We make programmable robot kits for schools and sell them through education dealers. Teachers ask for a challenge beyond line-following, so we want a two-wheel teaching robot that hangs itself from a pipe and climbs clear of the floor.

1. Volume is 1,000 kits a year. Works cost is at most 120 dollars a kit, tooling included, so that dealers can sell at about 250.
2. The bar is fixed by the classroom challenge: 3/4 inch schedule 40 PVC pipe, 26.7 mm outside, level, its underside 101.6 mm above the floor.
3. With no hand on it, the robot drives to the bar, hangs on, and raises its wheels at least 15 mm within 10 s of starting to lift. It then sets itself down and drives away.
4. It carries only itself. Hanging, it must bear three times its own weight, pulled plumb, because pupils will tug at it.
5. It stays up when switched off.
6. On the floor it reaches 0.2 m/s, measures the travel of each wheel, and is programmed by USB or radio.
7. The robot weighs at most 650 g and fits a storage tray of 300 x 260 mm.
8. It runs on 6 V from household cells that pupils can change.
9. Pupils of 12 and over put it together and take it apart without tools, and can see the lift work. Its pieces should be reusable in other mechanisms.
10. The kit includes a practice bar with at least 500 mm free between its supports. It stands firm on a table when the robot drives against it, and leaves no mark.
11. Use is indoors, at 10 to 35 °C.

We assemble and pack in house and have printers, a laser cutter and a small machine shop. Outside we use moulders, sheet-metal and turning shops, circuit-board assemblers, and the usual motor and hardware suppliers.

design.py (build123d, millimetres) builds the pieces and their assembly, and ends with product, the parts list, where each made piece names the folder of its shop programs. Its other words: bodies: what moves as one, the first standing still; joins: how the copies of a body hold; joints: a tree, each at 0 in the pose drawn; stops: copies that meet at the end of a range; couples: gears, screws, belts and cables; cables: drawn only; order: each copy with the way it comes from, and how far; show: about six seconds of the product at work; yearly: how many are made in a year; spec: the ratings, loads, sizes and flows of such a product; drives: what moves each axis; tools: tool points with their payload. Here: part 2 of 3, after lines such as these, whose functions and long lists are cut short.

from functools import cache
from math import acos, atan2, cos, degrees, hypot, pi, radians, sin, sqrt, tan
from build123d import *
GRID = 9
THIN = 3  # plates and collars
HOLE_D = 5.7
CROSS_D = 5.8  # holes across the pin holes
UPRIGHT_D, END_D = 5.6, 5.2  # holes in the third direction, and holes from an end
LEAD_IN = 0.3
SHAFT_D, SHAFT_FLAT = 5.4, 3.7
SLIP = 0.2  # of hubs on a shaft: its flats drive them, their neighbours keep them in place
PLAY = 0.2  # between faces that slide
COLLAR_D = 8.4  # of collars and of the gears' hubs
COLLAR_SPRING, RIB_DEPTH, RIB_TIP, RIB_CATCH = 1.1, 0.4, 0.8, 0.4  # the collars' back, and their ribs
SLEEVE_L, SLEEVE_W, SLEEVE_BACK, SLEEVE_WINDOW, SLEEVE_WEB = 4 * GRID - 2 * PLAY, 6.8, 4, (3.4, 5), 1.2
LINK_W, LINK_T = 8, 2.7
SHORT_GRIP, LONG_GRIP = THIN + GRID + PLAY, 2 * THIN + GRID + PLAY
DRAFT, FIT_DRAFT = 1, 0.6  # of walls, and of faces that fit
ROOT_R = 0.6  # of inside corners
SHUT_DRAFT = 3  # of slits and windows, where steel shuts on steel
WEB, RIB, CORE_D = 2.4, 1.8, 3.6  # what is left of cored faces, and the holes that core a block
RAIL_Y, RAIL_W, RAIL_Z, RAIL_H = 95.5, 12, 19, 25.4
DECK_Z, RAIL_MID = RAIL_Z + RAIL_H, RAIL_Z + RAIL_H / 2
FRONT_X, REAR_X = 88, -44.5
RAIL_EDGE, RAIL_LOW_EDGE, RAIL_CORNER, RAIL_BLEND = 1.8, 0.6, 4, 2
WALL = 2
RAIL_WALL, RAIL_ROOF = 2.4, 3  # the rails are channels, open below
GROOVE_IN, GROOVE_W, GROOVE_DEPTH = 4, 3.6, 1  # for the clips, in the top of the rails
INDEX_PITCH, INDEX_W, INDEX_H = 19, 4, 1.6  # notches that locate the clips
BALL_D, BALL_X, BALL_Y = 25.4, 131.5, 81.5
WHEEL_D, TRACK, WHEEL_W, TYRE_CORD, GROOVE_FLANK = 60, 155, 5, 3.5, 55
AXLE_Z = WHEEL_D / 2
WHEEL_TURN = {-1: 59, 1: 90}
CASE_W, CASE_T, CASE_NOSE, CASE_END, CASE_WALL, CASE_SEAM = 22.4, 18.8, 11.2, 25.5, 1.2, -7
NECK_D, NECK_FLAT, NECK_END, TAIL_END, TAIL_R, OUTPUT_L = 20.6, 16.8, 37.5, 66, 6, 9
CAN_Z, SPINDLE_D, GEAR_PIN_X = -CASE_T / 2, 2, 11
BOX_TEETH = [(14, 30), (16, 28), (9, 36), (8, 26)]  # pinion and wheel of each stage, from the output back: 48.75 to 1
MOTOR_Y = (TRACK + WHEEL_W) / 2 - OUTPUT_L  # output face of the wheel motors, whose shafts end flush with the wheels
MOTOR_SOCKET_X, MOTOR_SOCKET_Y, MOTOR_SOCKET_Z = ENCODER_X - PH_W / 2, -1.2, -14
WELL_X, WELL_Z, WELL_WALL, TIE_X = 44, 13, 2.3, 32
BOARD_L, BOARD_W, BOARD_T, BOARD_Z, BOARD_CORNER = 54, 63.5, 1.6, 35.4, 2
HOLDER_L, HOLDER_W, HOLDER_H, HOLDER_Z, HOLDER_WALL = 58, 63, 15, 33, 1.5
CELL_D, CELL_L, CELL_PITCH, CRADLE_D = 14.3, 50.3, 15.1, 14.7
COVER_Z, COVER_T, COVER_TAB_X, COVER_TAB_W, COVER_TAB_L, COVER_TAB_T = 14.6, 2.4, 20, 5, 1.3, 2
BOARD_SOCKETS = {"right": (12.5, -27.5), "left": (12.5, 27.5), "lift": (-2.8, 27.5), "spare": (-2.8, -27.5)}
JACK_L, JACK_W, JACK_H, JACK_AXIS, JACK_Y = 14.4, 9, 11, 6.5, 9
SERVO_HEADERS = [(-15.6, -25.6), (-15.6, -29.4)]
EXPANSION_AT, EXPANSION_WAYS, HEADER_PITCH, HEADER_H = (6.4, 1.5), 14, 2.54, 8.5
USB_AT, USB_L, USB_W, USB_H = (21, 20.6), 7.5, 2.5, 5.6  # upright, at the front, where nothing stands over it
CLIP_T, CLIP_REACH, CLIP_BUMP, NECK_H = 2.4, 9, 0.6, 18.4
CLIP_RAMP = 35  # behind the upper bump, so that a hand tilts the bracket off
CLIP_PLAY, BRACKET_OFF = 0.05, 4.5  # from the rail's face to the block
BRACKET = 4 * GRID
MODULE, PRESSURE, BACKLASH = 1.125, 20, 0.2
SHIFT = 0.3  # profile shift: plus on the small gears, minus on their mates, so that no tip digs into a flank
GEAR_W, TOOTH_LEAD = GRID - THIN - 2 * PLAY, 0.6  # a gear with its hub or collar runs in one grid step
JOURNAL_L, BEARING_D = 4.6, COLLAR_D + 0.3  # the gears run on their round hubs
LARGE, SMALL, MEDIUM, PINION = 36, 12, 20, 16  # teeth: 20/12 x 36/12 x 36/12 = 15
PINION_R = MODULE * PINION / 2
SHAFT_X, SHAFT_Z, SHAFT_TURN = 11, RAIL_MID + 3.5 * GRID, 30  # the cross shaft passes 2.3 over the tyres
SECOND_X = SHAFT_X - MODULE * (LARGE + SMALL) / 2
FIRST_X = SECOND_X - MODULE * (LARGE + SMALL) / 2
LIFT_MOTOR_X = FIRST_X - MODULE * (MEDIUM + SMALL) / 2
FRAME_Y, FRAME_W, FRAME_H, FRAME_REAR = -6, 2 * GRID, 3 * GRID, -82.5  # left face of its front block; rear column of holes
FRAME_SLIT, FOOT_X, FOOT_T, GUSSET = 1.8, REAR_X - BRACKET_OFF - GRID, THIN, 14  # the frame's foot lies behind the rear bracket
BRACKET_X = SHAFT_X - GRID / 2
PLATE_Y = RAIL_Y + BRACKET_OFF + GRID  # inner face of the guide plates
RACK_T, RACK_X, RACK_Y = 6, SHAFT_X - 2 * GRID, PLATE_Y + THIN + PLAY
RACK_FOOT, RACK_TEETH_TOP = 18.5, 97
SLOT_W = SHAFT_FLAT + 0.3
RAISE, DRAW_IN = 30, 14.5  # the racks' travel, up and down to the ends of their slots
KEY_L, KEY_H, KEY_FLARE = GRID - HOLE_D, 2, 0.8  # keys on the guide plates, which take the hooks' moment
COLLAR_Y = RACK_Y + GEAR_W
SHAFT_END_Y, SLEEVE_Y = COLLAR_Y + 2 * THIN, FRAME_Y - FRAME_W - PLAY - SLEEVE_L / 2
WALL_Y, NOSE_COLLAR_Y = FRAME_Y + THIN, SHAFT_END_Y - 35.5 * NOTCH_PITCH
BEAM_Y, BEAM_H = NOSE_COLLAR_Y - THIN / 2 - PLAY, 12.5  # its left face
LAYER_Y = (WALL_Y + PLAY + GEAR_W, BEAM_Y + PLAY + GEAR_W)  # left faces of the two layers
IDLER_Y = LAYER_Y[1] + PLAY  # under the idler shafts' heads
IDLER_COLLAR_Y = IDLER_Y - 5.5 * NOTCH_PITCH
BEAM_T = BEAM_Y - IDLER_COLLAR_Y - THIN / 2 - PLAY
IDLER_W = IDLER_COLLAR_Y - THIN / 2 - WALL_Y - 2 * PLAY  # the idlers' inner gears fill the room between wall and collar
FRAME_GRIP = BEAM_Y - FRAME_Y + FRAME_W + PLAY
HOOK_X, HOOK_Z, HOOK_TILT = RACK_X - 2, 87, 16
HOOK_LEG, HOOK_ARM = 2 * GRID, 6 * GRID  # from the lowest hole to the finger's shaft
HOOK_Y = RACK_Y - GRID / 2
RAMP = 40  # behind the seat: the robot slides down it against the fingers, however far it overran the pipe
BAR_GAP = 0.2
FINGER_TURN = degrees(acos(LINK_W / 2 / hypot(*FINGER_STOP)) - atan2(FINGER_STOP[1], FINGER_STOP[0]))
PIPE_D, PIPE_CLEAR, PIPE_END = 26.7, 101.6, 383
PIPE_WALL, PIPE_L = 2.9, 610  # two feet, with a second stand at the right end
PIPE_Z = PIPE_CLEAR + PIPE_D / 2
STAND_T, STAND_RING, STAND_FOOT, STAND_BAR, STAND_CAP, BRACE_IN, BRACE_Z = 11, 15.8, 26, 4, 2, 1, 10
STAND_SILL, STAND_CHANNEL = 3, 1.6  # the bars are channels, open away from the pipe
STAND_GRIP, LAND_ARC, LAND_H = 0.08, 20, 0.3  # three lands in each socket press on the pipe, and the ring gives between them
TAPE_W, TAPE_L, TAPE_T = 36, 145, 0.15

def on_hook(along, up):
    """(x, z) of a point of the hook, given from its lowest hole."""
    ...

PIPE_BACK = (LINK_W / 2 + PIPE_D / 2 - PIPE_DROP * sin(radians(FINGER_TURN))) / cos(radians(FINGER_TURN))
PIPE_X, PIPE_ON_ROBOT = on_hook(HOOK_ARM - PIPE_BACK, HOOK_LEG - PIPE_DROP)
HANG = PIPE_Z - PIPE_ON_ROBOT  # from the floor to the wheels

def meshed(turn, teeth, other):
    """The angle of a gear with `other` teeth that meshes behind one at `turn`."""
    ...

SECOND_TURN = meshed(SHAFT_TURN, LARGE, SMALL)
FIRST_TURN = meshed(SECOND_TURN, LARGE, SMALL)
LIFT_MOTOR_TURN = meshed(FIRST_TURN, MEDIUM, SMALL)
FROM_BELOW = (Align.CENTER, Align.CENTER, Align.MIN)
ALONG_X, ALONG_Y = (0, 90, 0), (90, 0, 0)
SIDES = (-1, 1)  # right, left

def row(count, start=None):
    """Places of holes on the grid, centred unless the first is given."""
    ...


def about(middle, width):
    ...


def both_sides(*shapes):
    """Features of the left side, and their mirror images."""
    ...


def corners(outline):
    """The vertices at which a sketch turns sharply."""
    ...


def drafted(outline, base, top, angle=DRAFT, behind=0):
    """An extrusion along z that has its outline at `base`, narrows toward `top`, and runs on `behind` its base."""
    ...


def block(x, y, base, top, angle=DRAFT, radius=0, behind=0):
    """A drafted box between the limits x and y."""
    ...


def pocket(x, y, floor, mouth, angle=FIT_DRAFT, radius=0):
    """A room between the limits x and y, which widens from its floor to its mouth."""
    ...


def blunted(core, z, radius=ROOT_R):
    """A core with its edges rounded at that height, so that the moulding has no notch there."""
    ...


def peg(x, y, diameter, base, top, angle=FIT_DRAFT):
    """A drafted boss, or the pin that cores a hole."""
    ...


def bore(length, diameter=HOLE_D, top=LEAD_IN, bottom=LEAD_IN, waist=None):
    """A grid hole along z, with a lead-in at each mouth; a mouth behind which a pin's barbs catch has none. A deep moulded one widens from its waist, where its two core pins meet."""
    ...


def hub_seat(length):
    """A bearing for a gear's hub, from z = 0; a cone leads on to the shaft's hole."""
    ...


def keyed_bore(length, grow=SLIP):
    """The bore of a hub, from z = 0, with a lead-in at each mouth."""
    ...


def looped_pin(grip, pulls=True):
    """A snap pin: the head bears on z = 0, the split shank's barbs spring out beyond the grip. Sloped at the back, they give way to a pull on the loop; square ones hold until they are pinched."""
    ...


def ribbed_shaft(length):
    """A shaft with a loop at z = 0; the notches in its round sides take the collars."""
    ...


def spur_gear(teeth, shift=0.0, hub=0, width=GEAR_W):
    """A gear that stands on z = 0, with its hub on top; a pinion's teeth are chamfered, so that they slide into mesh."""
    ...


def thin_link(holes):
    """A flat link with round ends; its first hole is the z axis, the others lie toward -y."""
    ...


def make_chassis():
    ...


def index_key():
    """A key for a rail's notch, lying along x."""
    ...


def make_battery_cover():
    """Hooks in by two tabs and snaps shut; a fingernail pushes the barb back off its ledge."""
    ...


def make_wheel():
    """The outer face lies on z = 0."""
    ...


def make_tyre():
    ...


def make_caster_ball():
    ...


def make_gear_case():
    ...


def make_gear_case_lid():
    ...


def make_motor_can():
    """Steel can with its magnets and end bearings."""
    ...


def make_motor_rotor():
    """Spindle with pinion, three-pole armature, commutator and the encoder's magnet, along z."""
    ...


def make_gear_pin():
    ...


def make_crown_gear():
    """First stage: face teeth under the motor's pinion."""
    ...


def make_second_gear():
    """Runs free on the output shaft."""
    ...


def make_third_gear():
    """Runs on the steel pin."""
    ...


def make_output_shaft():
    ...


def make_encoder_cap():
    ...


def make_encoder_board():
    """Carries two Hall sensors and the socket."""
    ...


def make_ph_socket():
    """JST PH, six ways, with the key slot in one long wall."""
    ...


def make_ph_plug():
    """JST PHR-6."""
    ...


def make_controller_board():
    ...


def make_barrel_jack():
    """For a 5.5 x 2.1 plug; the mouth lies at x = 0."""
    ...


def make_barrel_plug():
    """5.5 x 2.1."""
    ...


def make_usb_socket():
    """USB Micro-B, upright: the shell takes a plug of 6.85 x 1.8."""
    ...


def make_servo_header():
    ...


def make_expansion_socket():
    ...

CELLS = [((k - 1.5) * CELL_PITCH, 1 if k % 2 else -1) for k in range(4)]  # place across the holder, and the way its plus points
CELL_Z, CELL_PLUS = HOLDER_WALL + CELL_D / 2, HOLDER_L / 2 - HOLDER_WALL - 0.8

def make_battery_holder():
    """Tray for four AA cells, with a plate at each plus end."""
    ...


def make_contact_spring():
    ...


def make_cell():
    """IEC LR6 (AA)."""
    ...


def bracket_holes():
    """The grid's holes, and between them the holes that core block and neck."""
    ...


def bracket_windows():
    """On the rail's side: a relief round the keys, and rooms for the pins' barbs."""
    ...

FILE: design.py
def make_rail_bracket():
    """A block of 4 x 4 holes on a clip; the rail lies along x, its face on y = 0 and its middle at z = 0."""
    block_y, jaw = -BRACKET_OFF - GRID / 2, RAIL_H / 2 + CLIP_PLAY
    back, run, lean = -CLIP_PLAY - CLIP_T, 1 / tan(radians(CLIP_RAMP)), (RAIL_H - RAIL_EDGE) * tan(radians(DRAFT))
    ramp, heel = GROOVE_IN + 0.1 - CLIP_PLAY * run, CLIP_BUMP + PLAY
    with BuildPart() as bracket:
        with BuildSketch(mode=Mode.PRIVATE) as clip:
            Polygon((back, -jaw - CLIP_T), (CLIP_REACH, -jaw - CLIP_T), (CLIP_REACH, -jaw - 1.2), (RAIL_WALL + 2.8, -jaw), (RAIL_WALL + 1.2, heel - jaw),
                    (RAIL_WALL, heel - jaw), (RAIL_WALL, -jaw), (-CLIP_PLAY, -jaw), (lean - CLIP_PLAY, jaw - 1), (lean + 0.9, jaw), (ramp, jaw),
                    (ramp + CLIP_BUMP * run, jaw - CLIP_BUMP), (GROOVE_IN + 1.6, jaw - CLIP_BUMP), (CLIP_REACH - 1.2, jaw), (CLIP_REACH, jaw + 1.2), (CLIP_REACH, jaw + CLIP_T),
                    (back, jaw + CLIP_T), align=None)
            fillet(clip.vertices().group_by(Axis.X)[0], 3)
            with Locations((back, 0)):
                Rectangle(BRACKET_OFF + back, NECK_H, align=(Align.MAX, Align.CENTER))
            with Locations((block_y - 0.5, 0)):
                Rectangle(GRID + 1, BRACKET)
        add([Plane.YZ * drafted(clip.sketch, 0, side * BRACKET / 2, FIT_DRAFT) for side in SIDES])
        split(bisect_by=Plane.XZ.offset(BRACKET_OFF + GRID), keep=Keep.BOTTOM)  # the face for the plate is flat
        add(bracket_holes() + bracket_windows(), mode=Mode.SUBTRACT)
        with Locations(*[Location((side * INDEX_PITCH / 2, 0.5, -RAIL_H / 2 - 0.3), (0, 0, 90)) for side in SIDES]):  # keys for the rail's notches
            add(index_key())
        for side in SIDES:  # the end holes stop at the first column, where their cores meet its pins
            with Locations(*[Location((side * (BRACKET / 2 - GRID / 4), block_y, z), (0, side * 90, 0)) for z in row(4)]):
                add(bore(GRID / 2, END_D, bottom=0), mode=Mode.SUBTRACT)
    return bracket.part


def make_right_guide_plate():
    """Its keys run in the rack's slot: a tall one, which also backs the pins at their stops, and two low ones."""
    column, top = RACK_X - BRACKET_X, 2 * GRID
    with BuildPart() as plate:
        with BuildSketch():
            RectangleRounded(4 * GRID, 6 * GRID, GRID / 2)
        extrude(amount=THIN / 2, both=True)
        chamfer(plate.edges().filter_by(Plane.XY), LEAD_IN)
        with GridLocations(GRID, GRID, 4, 6):  # square-edged inside, so that the pins stay in the plate when it comes off
            add(bore(THIN, bottom=0), mode=Mode.SUBTRACT)
        with BuildSketch(mode=Mode.PRIVATE) as key:
            with Locations((column, top)):
                Rectangle(SHAFT_FLAT, KEY_L + 1)
            with Locations(*[(column, top + y) for y in row(2)]):
                Circle(HOLE_D / 2, mode=Mode.SUBTRACT)
        add(drafted(key.sketch, THIN / 2 - LEAD_IN, THIN / 2 + RACK_T, FIT_DRAFT))
        with BuildSketch():
            with Locations((column, top - GRID), (column, top - 2 * GRID)):
                RectangleRounded(SHAFT_FLAT, KEY_L - PLAY, 0.6)
        extrude(amount=THIN / 2 + PLAY + KEY_H)
    return plate.part


def make_left_guide_plate():
    with BuildPart() as plate:
        add(mirror(make_right_guide_plate(), Plane.XY, mode=Mode.PRIVATE))
    return plate.part


def make_right_rack():
    """Drawn in side view, with the slot on the y axis and heights as on the robot."""
    pitch, line, flank = pi * MODULE, SHAFT_X - PINION_R - RACK_X, tan(radians(PRESSURE))
    root, tip, half = line - 1.25 * MODULE, line + MODULE, (pitch - BACKLASH) / 4
    first = RACK_FOOT + 5 + (SHAFT_Z - PINION_R * radians(SHAFT_TURN - 180) + pitch / 2 - RACK_FOOT - 5) % pitch
    teeth = [first + k * pitch for k in range(int((RACK_TEETH_TOP - first) / pitch) + 1)]
    holes = [(x - RACK_X, z) for x, z in (on_hook(0, 0), on_hook(0, HOOK_LEG))]
    seat = sqrt(SHAFT_D ** 2 - SHAFT_FLAT ** 2) / 2 - sqrt(SLOT_W ** 2 - SHAFT_FLAT ** 2) / 2  # from a pin to the centre of the slot's end, where they meet
    low, high = SHAFT_Z - GRID - RAISE - seat, SHAFT_Z + DRAW_IN + seat
    with BuildPart() as rack:
        with BuildSketch() as outline:
            Polygon((-GRID / 2, RACK_FOOT), (root, RACK_FOOT), (root, RACK_TEETH_TOP + 2), (holes[1][0] + 3, holes[1][1] + GRID / 2),
                    (holes[1][0] - 5.5, holes[1][1] + GRID / 2), (holes[0][0] - GRID / 2, HOOK_Z), (-GRID / 2, SHAFT_Z), align=None)
            fillet(outline.vertices().group_by(Axis.Y)[0] + outline.vertices().group_by(Axis.Y)[-1], 3.5)
            with Locations(*[(0, z) for z in teeth]):
                Polygon((root, -half - (line - root) * flank), (tip, MODULE * flank - half), (tip, half - MODULE * flank), (root, half + (line - root) * flank), align=None)
            with Locations((0, (low + high) / 2)):
                SlotCenterToCenter(high - low, SLOT_W, rotation=90, mode=Mode.SUBTRACT)
        extrude(amount=RACK_T / 2, both=True)
        chamfer([edge for face in rack.faces().filter_by(Axis.Z) for edge in face.inner_wires()[0].edges()], 0.6)
        with Locations(*holes):
            add(bore(RACK_T), mode=Mode.SUBTRACT)
        with BuildSketch(Plane.XY.offset(-RACK_T / 2)):  # way for the low keys through the foot
            half_way = [(SLOT_W / 2 + KEY_FLARE, RACK_FOOT), (SLOT_W / 2, RACK_FOOT + 2 * KEY_FLARE), (SLOT_W / 2, low)]
            Polygon(*half_way, *[(-x, z) for x, z in reversed(half_way)], align=None)
        extrude(amount=KEY_H + 2 * PLAY, mode=Mode.SUBTRACT)
    return rack.part


def make_left_rack():
    with BuildPart() as rack:
        add(mirror(make_right_rack(), Plane.XY, mode=Mode.PRIVATE))
    return rack.part


@cache
def hook_cross_holes():
    """Those that are cored from below, and the one through the leg's foot, which is cored from behind."""
    return ([*[Location((x, HOOK_LEG), ALONG_Y) * bore(GRID, d, bottom=0) for x, d in ((HOOK_ARM - GRID, END_D), (HOOK_ARM, CROSS_D))],
             Location((0, -GRID / 4), ALONG_Y) * bore(GRID / 2, END_D, bottom=0)],
            [Location((0, 0), ALONG_X) * bore(GRID, CROSS_D, top=0)])


def make_hook():
    """An angle beam, with its lowest hole on the z axis."""
    leg, arm, under, slope = row(3, 0), row(7, 0), HOOK_LEG - GRID / 2, radians(RAMP - HOOK_TILT)
    seat = HOOK_ARM - PIPE_BACK - PIPE_D / 2 * tan(slope / 2) - 2 * PLAY
    with BuildPart() as hook:
        with BuildSketch(mode=Mode.PRIVATE) as outline:
            with Locations((0, HOOK_LEG / 2)):
                Rectangle(GRID, HOOK_LEG + GRID)
            with Locations((HOOK_ARM / 2, HOOK_LEG)):
                Rectangle(HOOK_ARM + GRID, GRID)
            Polygon((0, under), (0, under - GRID), (seat - GRID / tan(slope), under - GRID), (seat, under), align=None)
            with BuildSketch(mode=Mode.SUBTRACT) as window:  # a window and two holes core the corner
                heel, tip = GRID + 4, seat - WALL / sin(slope)
                Polygon((heel, under), (heel, under - (tip - heel) * tan(slope)), (tip, under), align=None)
                fillet(window.vertices(), 0.7)
            with Locations((GRID / 2, under)):
                Circle(CORE_D / 2, mode=Mode.SUBTRACT)
            with Locations((3.5 * GRID, under + 1)):
                Circle(WEB / 2, mode=Mode.SUBTRACT)
        add([drafted(outline.sketch, 0, side * GRID / 2, FIT_DRAFT) for side in SIDES])
        with Locations((0, leg[1]), (arm[1], leg[1]), *[(x, HOOK_LEG) for x in arm[1:] if x != arm[-2]]):
            add(bore(GRID, waist=0), mode=Mode.SUBTRACT)
        with Locations((0, 0), (0, HOOK_LEG)):  # the rack's holes lead the pins into these
            add(bore(GRID, top=0, bottom=0, waist=0), mode=Mode.SUBTRACT)
        for holes in hook_cross_holes():
            add(holes, mode=Mode.SUBTRACT)
        with Locations((arm[-2], HOOK_LEG)):  # pockets keep the barbs of the head's pin out of the finger's way
            add(bore(GRID), mode=Mode.SUBTRACT)
            with Locations(*[(0, 0, side * GRID / 2) for side in SIDES]):
                Box(7, SHAFT_FLAT + 0.5, 2 * THIN, mode=Mode.SUBTRACT)
    return hook.part


def make_hook_head():
    """A bar of three holes across the hook's end, with a leg of two beside the hook, whose front hole is the y axis."""
    bar_x, bar_l = GRID + BAR_GAP / 2, GRID - BAR_GAP
    with BuildPart() as head:
        with BuildSketch():
            Rectangle(3 * GRID, GRID)
            with Locations((bar_x, GRID)):
                Rectangle(bar_l, 3 * GRID)
        extrude(amount=GRID / 2, both=True)
        with Locations(*[(x, 0) for x in row(2, -GRID)], *[(bar_x, y) for y in row(3, 0)]):
            add(bore(GRID, UPRIGHT_D), mode=Mode.SUBTRACT)
        with Locations(*[Location((x, 0), ALONG_Y) for x in row(2, -GRID)]):
            add(bore(GRID), mode=Mode.SUBTRACT)
        with Locations(Location((bar_x, GRID), ALONG_Y)):
            add(bore(3 * GRID), mode=Mode.SUBTRACT)
        with Locations(*[Location((bar_x, y), ALONG_X) for y in row(2, GRID)]):
            add(bore(bar_l, CROSS_D), mode=Mode.SUBTRACT)
        with Locations(Location((0, 0), ALONG_X)):
            add(bore(3 * GRID, CROSS_D), mode=Mode.SUBTRACT)
    return head.part


def make_finger():
    return thin_link(3)


def make_keeper_link():
    return thin_link(2)


def make_collar():
    """A clip that is pushed onto a shaft from the side, open toward +y: its ribs lie in two opposite notches, and their barbs close behind the flat."""
    tip, flat = SHAFT_D / 2 - RIB_DEPTH, (SHAFT_FLAT + SLIP) / 2
    barb, flank = tip - RIB_CATCH, (THIN - RIB_TIP) / 2 - 0.1
    rib = [(-flat - 0.6, barb), (-flat - 0.1, barb), (0.35 - flat, tip), (flat - 0.35, tip), (flat + 0.1, barb), (flat + 0.35, barb), (flat + 1.45, tip + 0.3)]
    with BuildPart() as collar:
        with BuildSketch():
            Circle(COLLAR_D / 2)
            Circle(COLLAR_D / 2 - COLLAR_SPRING, mode=Mode.SUBTRACT)
            Rectangle(SHAFT_D + SLIP, COLLAR_D, align=(Align.CENTER, Align.MIN), mode=Mode.SUBTRACT)
        extrude(amount=THIN / 2, both=True)
        with BuildPart():
            for y, x in rib:
                with BuildSketch(Plane.XZ.offset(-y)):
                    Polygon((x, RIB_TIP / 2), (x, -RIB_TIP / 2), (x + flank, -RIB_TIP / 2 - flank), (x + flank, RIB_TIP / 2 + flank), align=None)
            loft(ruled=True)
            mirror(about=Plane.YZ)
            Cylinder(COLLAR_D / 2, THIN, mode=Mode.INTERSECT)
    return collar.part


def make_sleeve():
    """Joins the two lengths of the cross shaft; round on one side."""
    with BuildPart() as sleeve:
        with BuildSketch() as section:
            Circle(COLLAR_D / 2)
            Rectangle(COLLAR_D, SLEEVE_W, align=(Align.MIN, Align.CENTER), mode=Mode.INTERSECT)
            Rectangle(SLEEVE_BACK, SLEEVE_W, align=(Align.MAX, Align.CENTER))
            chamfer(section.vertices().group_by(Axis.X)[0], 0.6)
        extrude(amount=SLEEVE_L / 2, both=True)
        with Locations((0, 0, -SLEEVE_L / 2)):
            add(keyed_bore(SLEEVE_L), mode=Mode.SUBTRACT)
        with BuildSketch():  # more room on the round sides, where the roof sags
            Circle(SHAFT_D / 2 + SLIP)
            Rectangle(COLLAR_D, SHAFT_FLAT + SLIP, mode=Mode.INTERSECT)
        extrude(amount=SLEEVE_L / 2, both=True, mode=Mode.SUBTRACT)
        with Locations(*[(COLLAR_D / 2, 0, z) for z in row(4)]):
            Box(5, SLEEVE_WINDOW[1], SLEEVE_WINDOW[0], mode=Mode.SUBTRACT)
        Cylinder(SHAFT_D / 2 + 1.5 * SLIP, SLEEVE_WEB)  # a web between the shafts' ends keeps it in place, and it backs the motor frame
    return sleeve.part


@cache
def frame_cores():
    """What opens to the frame's left: the gears' bearings, the slits that let its bars spring, and the rooms that core its wall and its ends."""
    front, rear, left = SHAFT_X - LIFT_MOTOR_X, FRAME_REAR - LIFT_MOTOR_X, -THIN - 1
    half, top, lug, bump = CASE_W / 2 + PLAY, FRAME_W - WALL, -CAN_Z - 1.4, WALL - CAN_Z + 3.3
    bearings, slit_x = [x - LIFT_MOTOR_X for x in (LIFT_MOTOR_X, FIRST_X, SECOND_X)], (10, TAIL_END - 8)
    with BuildSketch() as recess:
        with Locations(((TAIL_END - 2.5 - CASE_NOSE) / 2, 0)):
            RectangleRounded(TAIL_END - 2.5 + CASE_NOSE, 2 * half, 1)
        with Locations(*[(TAIL_END - 1.5, side * (half - WALL)) for side in SIDES]):
            RectangleRounded(2 * THIN, 2 * WALL, 1)
        with Locations(*[(sum(slit_x) / 2, side * half) for side in SIDES]):
            Rectangle(slit_x[1] - slit_x[0] + 2 * RIB, 2 * (FRAME_SLIT + RIB), mode=Mode.SUBTRACT)
        with Locations(*[(x, 0) for x in bearings]):
            Circle(BEARING_D / 2 + RIB, mode=Mode.SUBTRACT)
    return [
        drafted(recess.sketch, -THIN, WALL - WEB),
        *[Pos(x, 0, (WALL - THIN) / 2) * bore(WALL + THIN, BEARING_D, top=0, waist=(WALL + THIN) / 2) for x in bearings],
        # the large gear's hub lies in this seat, with or without its shaft
        Pos(front, 0, -THIN) * hub_seat(THIN - 2 * PLAY), Solid.make_box(GRID, HOLE_D, THIN, Plane((front, -HOLE_D / 2, -THIN))),
        pocket((rear - 2.6, rear + 2.4), about(0, GRID - 0.4), top, left, radius=1), pocket((rear, -CASE_NOSE - WALL), about(0, 2 * THIN), lug, left, radius=1),
        *both_sides(
            pocket(slit_x, (half + 0.1 - FRAME_SLIT, half + 0.1), WALL + 0.5, left),
            pocket((CASE_END - 0.2, NECK_END + 0.2), (NECK_D / 2 - 0.6, FRAME_H), bump, left, SHUT_DRAFT) & pocket(slit_x, (0, half + 0.2), bump, left),
            pocket((rear + 4.6, -CASE_NOSE - WALL), (GRID / 2, half), top, left, radius=1),
            peg(TAIL_END + 0.8, GRID / 2 + 0.4, CORE_D + 0.4, -THIN, top, SHUT_DRAFT)),
    ]


@cache
def frame_side_holes():
    """Three in the front block, and two for the pins of the gear beam."""
    places = [(SHAFT_X, y) for y in row(3)] + [(FRAME_REAR, y) for y in (-GRID, GRID)]
    return [Pos(x - LIFT_MOTOR_X, y, (FRAME_W - THIN) / 2) * bore(FRAME_W + THIN, bottom=LEAD_IN if x == FRAME_REAR else 0, waist=0) for x, y in places]


@cache
def frame_cross_holes():
    """Those of the front block, which end in its side holes, and those of the foot."""
    front, foot_x = SHAFT_X - LIFT_MOTOR_X, FOOT_X - FOOT_T / 2 - LIFT_MOTOR_X
    return ([Location((front + GRID / 4, y, z), ALONG_X) * bore(GRID / 2, UPRIGHT_D, bottom=0) for y in row(3) for z in row(2, GRID / 2)],
            [Location((foot_x, RAIL_MID - SHAFT_Z + y, z), ALONG_X) * bore(FOOT_T, UPRIGHT_D, top=0) for y in row(4)[::3] for z in row(2, GRID / 2)])


def make_motor_frame():
    """Drawn in side view about the motor's output, with the left edge of its front face on z = 0."""
    rear, nose = FRAME_REAR - LIFT_MOTOR_X, SHAFT_X - LIFT_MOTOR_X + GRID / 2
    foot_x, sole = FOOT_X - FOOT_T - LIFT_MOTOR_X, RAIL_MID - SHAFT_Z - BRACKET / 2
    half, middle = CASE_W / 2 + PLAY, WALL - CAN_Z
    with BuildPart() as frame:
        with BuildSketch(mode=Mode.PRIVATE) as outline:
            with Locations((rear - GRID / 2, 0)):
                Rectangle(nose - rear + GRID / 2, FRAME_H, align=(Align.MIN, Align.CENTER))
            with Locations((foot_x, sole)):  # the foot takes the gears' torque into the top and bottom rows of the rear bracket
                Rectangle(FOOT_T, -sole, align=(Align.MIN, Align.MIN))
        add(drafted(outline.sketch, 0, FRAME_W, FIT_DRAFT))
        with BuildSketch(Plane.XZ):  # behind the front block's face the left wall is thicker, for the gears' bearings
            Polygon((rear - GRID / 2, -THIN), (nose - THIN, -THIN), (nose, 0), (rear - GRID / 2, 0), align=None)
        extrude(amount=FRAME_H / 2, both=True)
        with BuildSketch():  # a gusset backs the foot
            Polygon((foot_x, sole), (foot_x + FOOT_T, sole), (foot_x + FOOT_T, -FRAME_H / 2), (foot_x - GUSSET, -FRAME_H / 2), align=None)
        extrude(amount=-WEB)
        with BuildSketch(mode=Mode.PRIVATE) as room:
            with Locations((-CASE_NOSE - PLAY, 0)):
                Rectangle(CASE_NOSE + TAIL_END + 2 * PLAY, 2 * half, align=(Align.MIN, Align.CENTER))
            fillet(room.vertices().group_by(Axis.X)[0], 4)
            with Locations((TAIL_END, half), (TAIL_END, -half)):
                Rectangle(13.2, 2, mode=Mode.SUBTRACT)
        add(drafted(room.sketch, WALL, FRAME_W + 1, -FIT_DRAFT), mode=Mode.SUBTRACT)
        add(pocket(about(-CASE_NOSE, 11.4), about(0, 5.4), middle - 1.4, FRAME_W + 1), mode=Mode.SUBTRACT)  # way for the motor's lug
        add(frame_cores(), mode=Mode.SUBTRACT)
        with BuildPart():  # bumps that snap over the motor's neck
            with BuildSketch(Plane.YZ):
                for side in SIDES:
                    bump = [(half + 0.5, middle - 0.4), (half + 0.5, FRAME_W), (NECK_D / 2 + 0.3, FRAME_W), (NECK_D / 2 - 0.5, middle + 4.6), (NECK_D / 2 - 0.5, middle + 3.3)]
                    Polygon(*[(side * y, z) for y, z in bump][::side], align=None)
            extrude(amount=NECK_END)
            with BuildPart(mode=Mode.INTERSECT):
                add([block((CASE_END + 0.5, NECK_END - 0.5), about(0, FRAME_H), middle + 3.3, end) for end in (0, FRAME_W + 1)])
        for holes in (frame_side_holes(), *frame_cross_holes()):
            add(holes, mode=Mode.SUBTRACT)
    return frame.part


@cache
def beam_seats():
    return [Pos(x - SHAFT_X, 0) * hub_seat(JOURNAL_L) for x in (FIRST_X, SECOND_X)]


def make_gear_beam():
    """Second bearing of the idlers; its foot is pinned to the frame, a collar holds its nose. The cross shaft is its z axis, its left face z = 0."""
    rear, foot, boss = FRAME_REAR - SHAFT_X, BEAM_Y - WALL_Y, BEAM_Y - LAYER_Y[0] - PLAY
    bosses, idlers = [0, LIFT_MOTOR_X - SHAFT_X], [FIRST_X - SHAFT_X, SECOND_X - SHAFT_X]
    with BuildPart() as beam:
        with BuildSketch() as outline:
            with Locations((rear / 2, 0)):
                SlotOverall(BEAM_H - rear, BEAM_H)
            with Locations((rear - GRID / 2, 0)):
                Rectangle(GRID, FRAME_H, align=(Align.MAX, Align.CENTER), mode=Mode.SUBTRACT)
            with Locations((rear, 0)):
                SlotOverall(FRAME_H, GRID, rotation=90)
        extrude(amount=WEB)
        add(drafted(outline.sketch, WEB, BEAM_T, FIT_DRAFT))
        add(block(about(rear, GRID - PLAY), about(0, FRAME_H - PLAY), BEAM_T, foot, FIT_DRAFT, GRID / 2 - PLAY))
        add([peg(x, 0, GRID, BEAM_T, boss) for x in bosses])  # they keep the large gear and the motor's gear in their seats
        with BuildSketch(mode=Mode.PRIVATE) as rooms:
            with Locations((rear + GRID / 2, 0)):
                Rectangle(-rear - GRID / 2, BEAM_H - 2 * RIB, align=(Align.MIN, Align.CENTER))
            with Locations(*[(x, 0) for x in bosses]):
                Circle(GRID / 2 + 0.1, mode=Mode.SUBTRACT)
            with Locations(*[(x, 0) for x in idlers]):
                Circle(BEARING_D / 2 + 1.5, mode=Mode.SUBTRACT)
            fillet(rooms.vertices().filter_by(lambda v: abs(v.Y) > 1), 0.7)
        add([blunted(drafted(room, WEB, BEAM_T + 1, -FIT_DRAFT), WEB) for room in rooms.faces()], mode=Mode.SUBTRACT)
        for x in bosses + idlers:
            depth = boss if x in bosses else BEAM_T
            with Locations((x, 0, depth / 2)):
                add(bore(depth, waist=WEB - depth / 2 if x in bosses else None), mode=Mode.SUBTRACT)
        add(beam_seats(), mode=Mode.SUBTRACT)
        with Locations(*[(rear, y, foot / 2) for y in row(3)]):
            add(bore(foot, HOLE_D - 0.1, top=2 * LEAD_IN, bottom=0, waist=WEB - foot / 2), mode=Mode.SUBTRACT)
    return beam.part


@cache
def gear_recess():
    """Cores the large gear's back between hub and rim."""
    with BuildSketch() as ring:
        Circle(MODULE * (LARGE / 2 - 1.25 - SHIFT) - WALL)
        Circle(COLLAR_D / 2 + 0.5, mode=Mode.SUBTRACT)
    return drafted(ring.sketch, 0, GEAR_W - WEB)


def make_large_gear():
    with BuildPart() as gear:
        add(spur_gear(LARGE, -SHIFT, THIN))
        add(gear_recess(), mode=Mode.SUBTRACT)
        with Locations(*[(x, y, GEAR_W - WEB / 2) for x in row(3) for y in row(3) if x or y]):
            add(bore(WEB, bottom=0), mode=Mode.SUBTRACT)
    return gear.part


def make_medium_gear():
    return spur_gear(MEDIUM, -SHIFT, JOURNAL_L, IDLER_W)


def make_small_gear():
    return spur_gear(SMALL, SHIFT, JOURNAL_L)


def make_idler_pinion():
    return spur_gear(SMALL, SHIFT, JOURNAL_L, IDLER_W)


def make_rack_pinion():
    return spur_gear(PINION)


def make_long_shaft():
    return ribbed_shaft(SHAFT_END_Y - SLEEVE_Y - SLEEVE_WEB / 2 - PLAY)


def make_short_shaft():
    return ribbed_shaft(SHAFT_END_Y + SLEEVE_Y - SLEEVE_WEB / 2 - PLAY)


def make_stub_shaft():
    """Carries a pair of idler gears, or a finger."""
    return ribbed_shaft(IDLER_Y - WALL_Y - PLAY + JOURNAL_L)


def make_short_pin():
    return looped_pin(SHORT_GRIP)


def make_long_pin():
    return looped_pin(LONG_GRIP)


def make_frame_pin():
    return looped_pin(FRAME_GRIP, pulls=False)  # its barbs lie open to the fingers

# Pipe and stands

def make_pipe():
    with BuildPart() as pipe:
        Cylinder(PIPE_D / 2, PIPE_L, align=FROM_BELOW)
        Cylinder(PIPE_D / 2 - PIPE_WALL, PIPE_L, align=FROM_BELOW, mode=Mode.SUBTRACT)
    return pipe.part


def stand_half(z):
    """Half the width of a stand at that height."""
    return STAND_FOOT - (STAND_FOOT - STAND_RING) * z / PIPE_Z


@cache
def stand_braces(width):
    head = PIPE_Z - STAND_RING + STAND_BAR / 2
    with BuildSketch() as braces:
        for side in SIDES:
            a, b = Vector(side * (stand_half(head) - STAND_BAR / 2 - BRACE_IN), head), Vector(-side * (stand_half(BRACE_Z) - STAND_BAR / 2), BRACE_Z)
            with Locations((a + b) / 2):
                Rectangle((a - b).length, width, rotation=degrees(atan2((a - b).Y, (a - b).X)))
    return braces.sketch


@cache
def stand_channels():
    """They core the braces, the legs and the corners under the socket."""
    low, wall, floor = PIPE_Z - STAND_RING + 1.2, (STAND_BAR - STAND_CHANNEL) / 2, STAND_T - WALL
    leg = [(stand_half(z) - inset, z) for z, inset in ((low, wall + STAND_CHANNEL), (STAND_SILL, wall + STAND_CHANNEL), (STAND_SILL, wall), (low + 7, wall))]
    corner = [(13.5, low + 7), (12.2, low + 4.4), (8.5, low + 1.4), (8.5, low)]
    with BuildSketch() as channels:
        add(stand_braces(STAND_CHANNEL))
        for side in SIDES:
            Polygon(*[(side * x, z) for x, z in leg + corner][::side], align=None)
        fillet(corners(channels), ROOT_R)
    return blunted(drafted(channels.sketch, 0, floor, FIT_DRAFT), floor, ROOT_R - 0.2)


def make_stand():
    """A cross-braced frame with a socket that is pushed onto the pipe's end."""
    top, grip = PIPE_Z - STAND_RING - 0.2, (PIPE_D - STAND_GRIP) / 2
    with BuildPart() as stand:
        with BuildSketch(mode=Mode.PRIVATE) as outline:
            Polygon((-STAND_FOOT, 0), (STAND_FOOT, 0), (STAND_RING, PIPE_Z), (-STAND_RING, PIPE_Z), align=None)
            Polygon(*[(side * (stand_half(z) - STAND_BAR), z) for side, z in ((-1, STAND_SILL), (1, STAND_SILL), (1, top), (-1, top))], align=None, mode=Mode.SUBTRACT)
            with Locations((0, PIPE_Z)):
                Circle(STAND_RING)
            add(stand_braces(STAND_BAR))
            fillet(corners(outline).filter_by(lambda v: 1 < v.Y < top + 1), ROOT_R / 2)
        add(drafted(outline.sketch, 0, STAND_T, FIT_DRAFT))
        add(stand_channels(), mode=Mode.SUBTRACT)
        with BuildPart(mode=Mode.SUBTRACT):
            add(blunted(peg(0, PIPE_Z, 2 * (grip + LAND_H), STAND_CAP, STAND_T, -FIT_DRAFT), STAND_CAP, LAND_H - 0.1))
            with Locations((0, PIPE_Z, STAND_CAP)):  # lands with a lead-in
                with PolarLocations(0, 3, 90 - LAND_ARC / 2):
                    add(stand_land(), mode=Mode.SUBTRACT)
    return stand.part


@cache
def stand_land():
    depth, grip = STAND_T - STAND_CAP, (PIPE_D - STAND_GRIP) / 2
    with BuildPart() as land:
        with BuildSketch(Plane.XZ):
            Polygon((grip, 0), (grip + 2 * LAND_H, 0), (grip + 2 * LAND_H, depth), (grip, depth - 1.5), align=None)
        revolve(axis=Axis.Z, revolution_arc=LAND_ARC)
    return land.part


def make_tape():
    """A strip over a stand's sill, along the pipe, stuck to the table on both sides. Peeling at 9 N a side, the two strips hold 8 N at the pipe."""
    sill, foot, end = STAND_T / 2, STAND_T / 2 + STAND_SILL, TAPE_L / 2
    under = [(-end, 0), (-foot, 0), (-sill, STAND_SILL), (sill, STAND_SILL), (foot, 0), (end, 0)]
    with BuildPart() as tape:
        with BuildSketch(Plane.YZ):
            Polygon(*under, *[(y, z + TAPE_T) for y, z in reversed(under)], align=None)
        extrude(amount=TAPE_W / 2, both=True)
    return tape.part


# Places

def at(x, y, z):
    """A point of the hanging robot."""
    return [x, y, z + HANG]


def side_view(x, y, z, turn=0, toward=-1):
    """A piece drawn in side view: its z axis points toward -y or +y, its x axis is turned up from forward."""
    return Plane(at(x, y, z), (cos(radians(turn)), 0, sin(radians(turn))), (0, toward, 0)).location


def from_rear(x, y, z):
    return Plane(at(x, y, z), (0, 1, 0), (-1, 0, 0)).location


MOTORS = [side_view(0, -MOTOR_Y, AXLE_Z), side_view(0, MOTOR_Y, AXLE_Z, toward=1), side_view(LIFT_MOTOR_X, FRAME_Y - WALL, SHAFT_Z, toward=1)]
MOTOR_NAMES = ["right", "left", "lift"]
OUTPUT_TURNS = [WHEEL_TURN[-1], -WHEEL_TURN[1], -LIFT_MOTOR_TURN]


def box_turns(output):
    """The angles of a gearmotor's third gear, second gear, crown gear and rotor, in mesh with its output."""
    third = 180 + meshed(output + 180, *BOX_TEETH[0][::-1])
    second = meshed(third, *BOX_TEETH[1][::-1])
    crown = 180 + meshed(second + 180, *BOX_TEETH[2][::-1])
    return third, second, crown, (0.5 - crown * BOX_TEETH[3][1] / 360) * -360 / BOX_TEETH[3][0]


BOX_TURNS = [box_turns(turn) for turn in OUTPUT_TURNS]
MOTOR_SOCKETS = [motor * Plane((MOTOR_SOCKET_X, MOTOR_SOCKET_Y, MOTOR_SOCKET_Z), (0, 1, 0), (0, 0, -1)).location for motor in MOTORS]
BOARD = Location(at(WELL_X, 0, BOARD_Z))
BOARD_TOP = BOARD * Pos(Z=BOARD_T)
SOCKETS = {name: BOARD_TOP * Pos(x, y) for name, (x, y) in BOARD_SOCKETS.items()}
JACK = BOARD_TOP * Pos(-BOARD_L / 2, JACK_Y)
HOLDER = Location(at(WELL_X, 0, HOLDER_Z), (180, 0, 0))
BRACKET_ROWS = row(4, RAIL_MID - 1.5 * GRID)
BLACK_PLATE_PINS = [(SHAFT_X + GRID, BRACKET_ROWS[3]), (SHAFT_X, BRACKET_ROWS[1]), (SHAFT_X + GRID, BRACKET_ROWS[0])]
FINGER_Y, KEEPER_Y = RACK_Y + THIN / 2, RACK_Y + RACK_T + PLAY + LINK_T / 2


def hook_place(along, up, y, toward=-1, turn=0):
    x, z = on_hook(along, up)
    return side_view(x, y, z, HOOK_TILT + turn, toward)


if __name__ == "__main__":
    wheel, tyre, ball, bracket, hook, head = make_wheel(), make_tyre(), make_caster_ball(), make_rail_bracket(), make_hook(), make_hook_head()
    case, lid, can, rotor, gear_pin, cap, encoder = make_gear_case(), make_gear_case_lid(), make_motor_can(), make_motor_rotor(), make_gear_pin(), make_encoder_cap(), make_encoder_board()
    crown, second, third, output = make_crown_gear(), make_second_gear(), make_third_gear(), make_output_shaft()
    socket, plug, header, cell, spring, stand = make_ph_socket(), make_ph_plug(), make_servo_header(), make_cell(), make_contact_spring(), make_stand()
    large, small, pinion, stub, collar, finger, keeper = make_large_gear(), make_small_gear(), make_rack_pinion(), make_stub_shaft(), make_collar(), make_finger(), make_keeper_link()
    short_pin, long_pin, frame_pin, tape = make_short_pin(), make_long_pin(), make_frame_pin(), make_tape()
    assembly = Compound(children=[
        Location(at(0, 0, 0)) * make_chassis(),  # Chassis-1
        *[Location(at(BALL_X, s * BALL_Y, BALL_D / 2)) * ball for s in SIDES],  # Caster ball
        *[side_view(0, s * (TRACK + WHEEL_W) / 2, AXLE_Z, WHEEL_TURN[s], -s) * wheel for s in SIDES],  # Wheel
        *[side_view(0, s * TRACK / 2, AXLE_Z) * tyre for s in SIDES],  # Tyre
        *[motor * case for motor in MOTORS],  # Gear case
        *[motor * lid for motor in MOTORS],  # Gear case lid
        *[motor * can for motor in MOTORS],  # Motor can
        *[motor * cap for motor in MOTORS],  # Encoder cap
        *[motor * encoder for motor in MOTORS],  # Encoder board
        *[place * socket for place in MOTOR_SOCKETS],  # Motor socket
        *[motor * Pos(GEAR_PIN_X, 0, CAN_Z) * gear_pin for motor in MOTORS],  # Gear pin
        *[motor * Rot(Z=turn) * output for motor, turn in zip(MOTORS, OUTPUT_TURNS)],  # Output shaft
        *[motor * Pos(GEAR_PIN_X) * Rot(Z=turns[0]) * third for motor, turns in zip(MOTORS, BOX_TURNS)],  # Third gear
        *[motor * Rot(Z=turns[1]) * second for motor, turns in zip(MOTORS, BOX_TURNS)],  # Second gear
        *[motor * Pos(GEAR_PIN_X) * Rot(Z=turns[2]) * crown for motor, turns in zip(MOTORS, BOX_TURNS)],  # Crown gear
        *[motor * Location((0, 0, CAN_Z), ALONG_X) * Rot(Z=turns[3]) * rotor for motor, turns in zip(MOTORS, BOX_TURNS)],  # Motor rotor
        BOARD * make_controller_board(),  # Controller board-1
        *[place * socket for place in SOCKETS.values()],  # Board socket
        JACK * make_barrel_jack(),  # Barrel jack-1
        *[BOARD_TOP * Pos(x, y) * header for x, y in SERVO_HEADERS],  # Servo header
        BOARD_TOP * Pos(*EXPANSION_AT) * make_expansion_socket(),  # Expansion socket-1
        BOARD_TOP * Pos(*USB_AT) * make_usb_socket(),  # USB socket-1
        *[place * plug for place in MOTOR_SOCKETS + [SOCKETS[name] for name in MOTOR_NAMES]],  # Lead plug
        JACK * Pos(Z=JACK_AXIS) * make_barrel_plug(),  # Barrel plug-1
        HOLDER * make_battery_holder(),  # Battery holder-1
        *[HOLDER * Location((way * (HOLDER_WALL - HOLDER_L / 2), y, CELL_Z), (0, 90 * way, 0)) * spring for y, way in CELLS],  # Contact spring
        *[HOLDER * Location((way * (CELL_PLUS - CELL_L), y, CELL_Z), (0, 90 * way, 0)) * cell for y, way in CELLS],  # Cell
        Location(at(WELL_X, 0, COVER_Z)) * make_battery_cover(),  # Battery cover-1
        *[Location(at(BRACKET_X, s * RAIL_Y, RAIL_MID), (0, 0, 90 + 90 * s)) * bracket for s in SIDES],  # Rail bracket
        Location(at(REAR_X, FRAME_Y - BRACKET / 2, RAIL_MID), (0, 0, -90)) * bracket,  # Rail bracket-3
        side_view(BRACKET_X, -PLATE_Y - THIN / 2, RAIL_MID + GRID) * make_right_guide_plate(),  # Right guide plate-1
        side_view(BRACKET_X, PLATE_Y + THIN / 2, RAIL_MID + GRID) * make_left_guide_plate(),  # Left guide plate-1
        side_view(LIFT_MOTOR_X, FRAME_Y, SHAFT_Z) * make_motor_frame(),  # Motor frame-1
        side_view(SHAFT_X, BEAM_Y, SHAFT_Z) * make_gear_beam(),  # Gear beam-1
        *[side_view(FRAME_REAR, FRAME_Y - FRAME_W, SHAFT_Z + z, 90) * frame_pin for z in (GRID, -GRID)],  # Frame pin
        side_view(LIFT_MOTOR_X, LAYER_Y[0], SHAFT_Z, LIFT_MOTOR_TURN) * small,  # Small gear-1
        side_view(FIRST_X, WALL_Y + PLAY + IDLER_W, SHAFT_Z, FIRST_TURN) * make_medium_gear(),  # Medium gear-1
        side_view(FIRST_X, LAYER_Y[1], SHAFT_Z, FIRST_TURN) * small,  # Small gear-2
        side_view(SECOND_X, LAYER_Y[1], SHAFT_Z, SECOND_TURN) * large,  # Large gear-1
        side_view(SECOND_X, WALL_Y + PLAY + IDLER_W, SHAFT_Z, SECOND_TURN) * make_idler_pinion(),  # Idler pinion-1
        side_view(SHAFT_X, LAYER_Y[0], SHAFT_Z, SHAFT_TURN) * large,  # Large gear-2
        *[side_view(x, IDLER_Y, SHAFT_Z, turn, 1) * stub for x, turn in ((FIRST_X, FIRST_TURN), (SECOND_X, SECOND_TURN))],  # Idler shaft
        side_view(SHAFT_X, -SHAFT_END_Y, SHAFT_Z, SHAFT_TURN) * make_short_shaft(),  # Short shaft-1
        side_view(SHAFT_X, SHAFT_END_Y, SHAFT_Z, SHAFT_TURN, 1) * make_long_shaft(),  # Long shaft-1
        side_view(SHAFT_X, SLEEVE_Y, SHAFT_Z, SHAFT_TURN) * make_sleeve(),  # Sleeve-1
        *[side_view(SHAFT_X, s * RACK_Y, SHAFT_Z, SHAFT_TURN, s) * pinion for s in SIDES],  # Rack pinion
        *[side_view(SHAFT_X, s * (COLLAR_Y + THIN / 2), SHAFT_Z, SHAFT_TURN) * collar for s in SIDES],  # Collar
        *[side_view(SHAFT_X, s * (PLATE_Y - PLAY - THIN / 2), SHAFT_Z, SHAFT_TURN, 1) * collar for s in SIDES],  # Collar
        *[side_view(x, IDLER_COLLAR_Y, SHAFT_Z, turn, 1) * collar for x, turn in ((FIRST_X, FIRST_TURN), (SECOND_X, SECOND_TURN))],  # Collar
        side_view(SHAFT_X, NOSE_COLLAR_Y, SHAFT_Z, SHAFT_TURN) * collar,  # Collar-7
        side_view(RACK_X, -RACK_Y - RACK_T / 2, 0) * make_right_rack(),  # Right rack-1
        side_view(RACK_X, RACK_Y + RACK_T / 2, 0) * make_left_rack(),  # Left rack-1
        *[side_view(RACK_X, s * KEEPER_Y, SHAFT_Z) * keeper for s in SIDES],  # Keeper link
        *[hook_place(0, 0, s * HOOK_Y) * hook for s in SIDES],  # Hook
        *[hook_place(HOOK_ARM, HOOK_LEG, s * (HOOK_Y - GRID)) * Rot(X=-90 * s) * head for s in SIDES],  # Hook head
        hook_place(HOOK_ARM, HOOK_LEG, -FINGER_Y, turn=FINGER_TURN) * finger,  # Blue finger-1
        hook_place(HOOK_ARM, HOOK_LEG, FINGER_Y, turn=FINGER_TURN) * finger,  # Black finger-1
        *[hook_place(HOOK_ARM, HOOK_LEG, s * (FINGER_Y + THIN)) * collar for s in SIDES],  # Finger collar
        *[side_view(x, s * (PLATE_Y + THIN), z, 90, s) * short_pin for s in SIDES for x, z in BLACK_PLATE_PINS],  # Black pin
        *[side_view(SHAFT_X, s * (PLATE_Y + THIN), BRACKET_ROWS[2], 90, s) * short_pin for s in SIDES],  # White pin
        *[side_view(RACK_X, s * (KEEPER_Y + LINK_T / 2), SHAFT_Z - z, 90, s) * short_pin for s in SIDES for z in row(2, 0)],  # Guide pin
        *[hook_place(0, up, s * (RACK_Y + RACK_T), s, 90 - HOOK_TILT) * long_pin for s in SIDES for up in (0, HOOK_LEG)],  # Long pin
        *[hook_place(HOOK_ARM - GRID, HOOK_LEG, s * (RACK_Y - 2 * GRID), -s) * long_pin for s in SIDES],  # Long pin
        *[from_rear(FOOT_X - FOOT_T, FRAME_Y - y, z) * short_pin for z in BRACKET_ROWS[::3] for y in row(2, GRID / 2)],  # Black pin
        *[hook_place(HOOK_ARM, HOOK_LEG, s * (RACK_Y - 2 * GRID), -s) * stub for s in SIDES],  # Finger shaft
        Location((PIPE_X, PIPE_END, PIPE_Z), ALONG_Y) * make_pipe(),  # Pipe-1
        Location((PIPE_X, PIPE_END + STAND_CAP, 0), ALONG_Y) * stand,  # Stand-1
        Location((PIPE_X, PIPE_END - PIPE_L - STAND_CAP, 0), (90, 180, 0)) * stand,  # Stand-2
        *[Location((PIPE_X, PIPE_END - PIPE_L / 2 + s * (PIPE_L / 2 + STAND_CAP - STAND_T / 2), 0)) * tape for s in (1, -1)],  # Tape
    ])


# The product

BLUE, LIGHT_BLUE, BLACK, WHITE, ORANGE, RED = "#1c3478 plastic", "#1ea0cd plastic", "#17171a plastic", "#e9e6df plastic", "#f06a14 plastic", "#b01c2c plastic"
ACETAL, NYLON = "acetal (POM)", "PA6-GF30"
GEARMOTOR = "DG01D-E gear motor with encoder, TT size, gearbox 48.75:1, 3-9 V, 90 rpm, 0.75 A"
HOLDER_NAME = "battery holder 4 x AA, 58 x 63 x 15, leads, 6 V"


def printed(folder, finish):
    return {"folder": folder, "material": "PETG", "finish": finish}


def moulded(folder, material, finish):
    return {"folder": folder, "material": material, "finish": finish}


def bought(name, material, finish, grams):
    return {"bought": name, "material": material, "finish": finish, "grams": grams}


# The large pieces, the shafts and the pins are moulded; the small ones, whose tools would not pay, are printed
pieces = {
    "Chassis": moulded("chassis", "ABS", BLUE),
    "Battery cover": moulded("battery_cover", "ABS", BLUE),
    "Wheel": moulded("wheel", "ABS", BLACK),
    "Rail bracket": moulded("rail_bracket", "ABS", LIGHT_BLUE),
    "Right guide plate": moulded("right_guide_plate", "ABS", BLACK),
    "Left guide plate": moulded("left_guide_plate", "ABS", BLACK),
    "Motor frame": moulded("motor_frame", "ABS", LIGHT_BLUE),
    "Gear beam": moulded("gear_beam", "ABS", WHITE),
    "Frame pin": moulded("frame_pin", ACETAL, WHITE),
    "Idler pinion": printed("idler_pinion", WHITE),
    "Small gear": printed("small_gear", WHITE),
    "Medium gear": printed("medium_gear", WHITE),
    "Large gear": moulded("large_gear", ACETAL, WHITE),
    "Rack pinion": printed("rack_pinion", BLACK),
    "Idler shaft": moulded("stub_shaft", NYLON, ORANGE),
    "Short shaft": moulded("short_shaft", NYLON, ORANGE),
    "Long shaft": moulded("long_shaft", NYLON, ORANGE),
    "Sleeve": printed("sleeve", WHITE),
    "Collar": printed("collar", BLUE),
    "Right rack": printed("right_rack", BLACK),
    "Left rack": printed("left_rack", BLACK),
    "Keeper link": printed("keeper_link", WHITE),
    "Hook": moulded("hook", "ABS", BLACK),
    "Hook head": printed("hook_head", BLACK),
    "Blue finger": printed("finger", BLUE),
    "Black finger": printed("finger", BLACK),
    "Finger collar": printed("collar", BLACK),
    "Black pin": moulded("short_pin", ACETAL, BLACK),
    "White pin": moulded("short_pin", ACETAL, WHITE),
    "Guide pin": moulded("short_pin", ACETAL, WHITE),
    "Long pin": moulded("long_pin", ACETAL, BLACK),
    "Finger shaft": moulded("stub_shaft", NYLON, BLACK),
    "Controller board": {"folder": "controller_board", "material": "FR4", "finish": "black plastic"},
    "Pipe": {"folder": "pipe", "material": "PVC", "finish": "#eb9614 plastic"},
    "Stand": moulded("stand", "ABS", "#27519b plastic"),
    "Tape": {**bought("painter's masking tape, 36 wide, 150 long", "paper", "#2f7fd0 paint", 0.5), "flexible": True},
    "Tyre": bought("O-ring tyre, 50 x 3.5 before stretching, NBR 70", "rubber NBR", "black rubber", 2),
    "Caster ball": bought("nylon ball 25.4", "PA6", "#e0cb9a plastic", 9.8),
    "Gear case": bought(GEARMOTOR, "ABS", RED, 4),
    "Gear case lid": bought(GEARMOTOR, "ABS", RED, 2.7),
    "Motor can": bought(GEARMOTOR, "steel", "zinc steel", 11),
    "Motor rotor": bought(GEARMOTOR, "steel", "copper", 8),
    "Encoder cap": bought(GEARMOTOR, "ABS", RED, 2.3),
    "Encoder board": bought(GEARMOTOR, "FR4", "green plastic", 0.7),
    "Motor socket": bought(GEARMOTOR, "PA6", WHITE, 0.3),
    "Gear pin": bought(GEARMOTOR, "steel", "steel", 0.4),
    "Crown gear": bought(GEARMOTOR, "acetal (POM)", WHITE, 0.5),
    "Second gear": bought(GEARMOTOR, "acetal (POM)", WHITE, 1.2),
    "Third gear": bought(GEARMOTOR, "acetal (POM)", WHITE, 0.6),
    "Output shaft": bought(GEARMOTOR, "acetal (POM)", WHITE, 1.1),
    "Board socket": bought("JST B6B-PH-K socket, 6 ways, 2 A", "PA6", WHITE, 0.4),
    "Lead plug": bought("JST PHR-6 plug, 6 ways, 2 A", "PA6", WHITE, 0.4),
    "Barrel jack": bought("barrel jack PJ-102AH, 5.5 x 2.1, 5 A", "PBT-GF30", "black plastic", 1.5),
    "Barrel plug": bought("DC barrel plug 5.5 x 2.1, 2.5 A", "PVC", "black plastic", 3),
    "Servo header": bought("pin header 1 x 3, 2.54 mm", "brass", "tin", 0.2),
    "Expansion socket": bought("pin socket 1 x 14, 2.54 mm", "PBT-GF30", "black plastic", 1.2),
    "USB socket": bought("USB Micro-B socket, upright, Wuerth 614105150721", "steel", "nickel", 0.4),
    "Battery holder": bought(HOLDER_NAME, "PP", "black plastic", 14),
    "Contact spring": {**bought(HOLDER_NAME, "spring steel", "nickel", 0.3), "flexible": True},
    "Cell": {"bought": "CELL AA", "grams": 23},
}


def copies(name, *numbers):
    return [f"{name}-{n}" for n in numbers]


def snapped(what, into):
    return [[copy, into, "snap"] for copy in what]


def pinned(pins, first, second):
    """Each pin's barbs squeeze through both pieces and catch behind the second."""
    return snapped(pins, first) + snapped(pins, second)


X, Y, Z = [1, 0, 0], [0, 1, 0], [0, 0, 1]
LANDED, BACK_OFF, OVERRUN = {"lift": -HANG}, 10, 1.2
FINGER_SWING = round(180 + 2 * FINGER_TURN, 1)  # back and over the top, to the other edge of the head's bar
HANDS = {1: "right", 2: "left"}
MOTOR_FIXED = ["Gear case", "Gear case lid", "Motor can", "Encoder cap", "Encoder board", "Motor socket", "Gear pin"]
MOTOR_TRAIN = ["Output shaft", "Third gear", "Second gear", "Crown gear", "Motor rotor"]
OUTPUT_JOINTS = ["right wheel", "left wheel", "lift motor"]
BOARD_PARTS = copies("Board socket", 1, 2, 3, 4) + copies("Servo header", 1, 2) + ["Barrel jack-1", "Expansion socket-1", "USB socket-1"]
CELL_COPIES, SPRING_COPIES = copies("Cell", 1, 2, 3, 4), copies("Contact spring", 1, 2, 3, 4)
plate_pins = {n: copies("Black pin", 3 * n - 2, 3 * n - 1, 3 * n) + [f"White pin-{n}"] for n in HANDS}
guide_pins = {n: copies("Guide pin", 2 * n - 1, 2 * n) for n in HANDS}
rack_pins = {n: copies("Long pin", 2 * n - 1, 2 * n) for n in HANDS}
head_pins = {1: "Long pin-5", 2: "Long pin-6"}
foot_pins = copies("Black pin", 7, 8, 9, 10)
fingers = {1: "Blue finger-1", 2: "Black finger-1"}
cross_shafts = {1: "Short shaft-1", 2: "Long shaft-1"}
racks = {1: "Right rack-1", 2: "Left rack-1"}
plates = {1: "Right guide plate-1", 2: "Left guide plate-1"}

bodies = {
    "stand": ["Pipe-1", "Stand-1", "Stand-2", "Tape-1", "Tape-2"],
    "chassis": ["Chassis-1", "Battery cover-1", "Battery holder-1", "Controller board-1", "Barrel plug-1", "Motor frame-1", "Gear beam-1", *copies("Frame pin", 1, 2),
                *BOARD_PARTS, *CELL_COPIES, *SPRING_COPIES, *copies("Lead plug", *range(1, 7)), *copies("Rail bracket", 1, 2, 3), *plates.values(),
                *copies("Keeper link", 1, 2), *copies("Guide pin", 1, 2, 3, 4), *copies("Black pin", *range(1, 7)), *copies("White pin", 1, 2), *foot_pins,
                *[copy for name in MOTOR_FIXED for copy in copies(name, 1, 2, 3)]],
    "cross shaft": ["Long shaft-1", "Short shaft-1", "Sleeve-1", "Large gear-2", *copies("Rack pinion", 1, 2), *copies("Collar", 1, 2, 3, 4, 7)],
    "second idler": ["Idler shaft-2", "Large gear-1", "Idler pinion-1", "Collar-6"],
    "first idler": ["Idler shaft-1", "Medium gear-1", "Small gear-2", "Collar-5"],
    "lift motor": ["Output shaft-3", "Small gear-1"],
}
joins = [
    *[["Pipe-1", f"Stand-{n}", "press"] for n in (1, 2)], *[[f"Tape-{n}", f"Stand-{n}", "glue"] for n in (1, 2)],
    ["Controller board-1", "Chassis-1", "snap"], ["Battery cover-1", "Chassis-1", "snap"], ["Barrel plug-1", "Barrel jack-1", "press"],
    *[[copy, "Controller board-1", "solder"] for copy in BOARD_PARTS],
    *[[f"Lead plug-{n}", f"Motor socket-{n}", "press"] for n in (1, 2, 3)], *[[f"Lead plug-{n + 3}", f"Board socket-{n}", "press"] for n in (1, 2, 3)],
    *snapped(copies("Rail bracket", 1, 2, 3) + copies("Gear case", 1, 2) + copies("Gear case lid", 1, 2), "Chassis-1"),
    *snapped(["Gear case-3", "Gear case lid-3"], "Motor frame-1"),
    *pinned(copies("Frame pin", 1, 2), "Motor frame-1", "Gear beam-1"), *pinned(foot_pins, "Motor frame-1", "Rail bracket-3"),
    ["Collar-5", "Idler shaft-1", "snap"], ["Collar-6", "Idler shaft-2", "snap"], ["Collar-7", "Long shaft-1", "snap"],
]
joints = [
    # Robot and pipe have no joint: the hooks only lie on it, and once they lift off
    {"name": "floor", "type": "turn-slide", "on": "stand", "moves": "right hook", "at": [0, PIPE_END, 0], "axis": Z,
     "range": {"slide": [0, RAISE - HANG], "turn": [-BACK_OFF, OVERRUN]}, "after": {**LANDED, "floor.slide": RAISE - HANG}, "loose": True},
    # The whole stroke, from one end of the slots to the other. The encoder's count takes its zero with the hooks stowed, creeping up to the stop on a third of the voltage
    # (0.12 N m on the cross shaft); on the pipe it ends the climb at 3, with the large gear still 1.8 under the pipe. To hook on or let go, the racks creep on to their upper stops
    # in the same way, until the count stands still: that takes up the play of flats and teeth, and only there do the fingers pass back over the pipe
    {"name": "lift", "type": "slide", "on": "right hook", "moves": "chassis", "at": at(RACK_X, -RACK_Y - RACK_T / 2, SHAFT_Z), "axis": Z, "range": [-RAISE, DRAW_IN]},
    {"name": "left rack", "type": "slide", "on": "chassis", "moves": "left hook", "at": at(RACK_X, RACK_Y + RACK_T / 2, SHAFT_Z), "axis": [0, 0, -1], "range": [-RAISE, DRAW_IN]},
    *[{"name": name, "type": "hinge", "on": "chassis", "moves": name, "at": at(x, y, SHAFT_Z), "axis": Y}
      for name, x, y in (("cross shaft", SHAFT_X, 0), ("second idler", SECOND_X, BEAM_Y), ("first idler", FIRST_X, BEAM_Y), ("lift motor", LIFT_MOTOR_X, FRAME_Y))],
]
couples = [
    {"follows": "cross shaft", "drive": "lift", "ratio": -degrees(1 / PINION_R), "between": ["Rack pinion-1", racks[1]]},
    {"follows": "left rack", "drive": "cross shaft", "ratio": -radians(PINION_R), "between": [racks[2], "Rack pinion-2"]},
    {"follows": "second idler", "drive": "cross shaft", "ratio": -LARGE / SMALL, "between": ["Idler pinion-1", "Large gear-2"]},
    {"follows": "first idler", "drive": "second idler", "ratio": -LARGE / SMALL, "between": ["Small gear-2", "Large gear-1"]},
    {"follows": "lift motor", "drive": "first idler", "ratio": -MEDIUM / SMALL, "between": ["Small gear-1", "Medium gear-1"]},
]
stops = [{"joint": joint, "at": end, "between": pair} for n, joint in ((1, "lift"), (2, "left rack"))
         for end, pair in ((-RAISE, [guide_pins[n][1], racks[n]]), (DRAW_IN, [guide_pins[n][0], racks[n]]))]
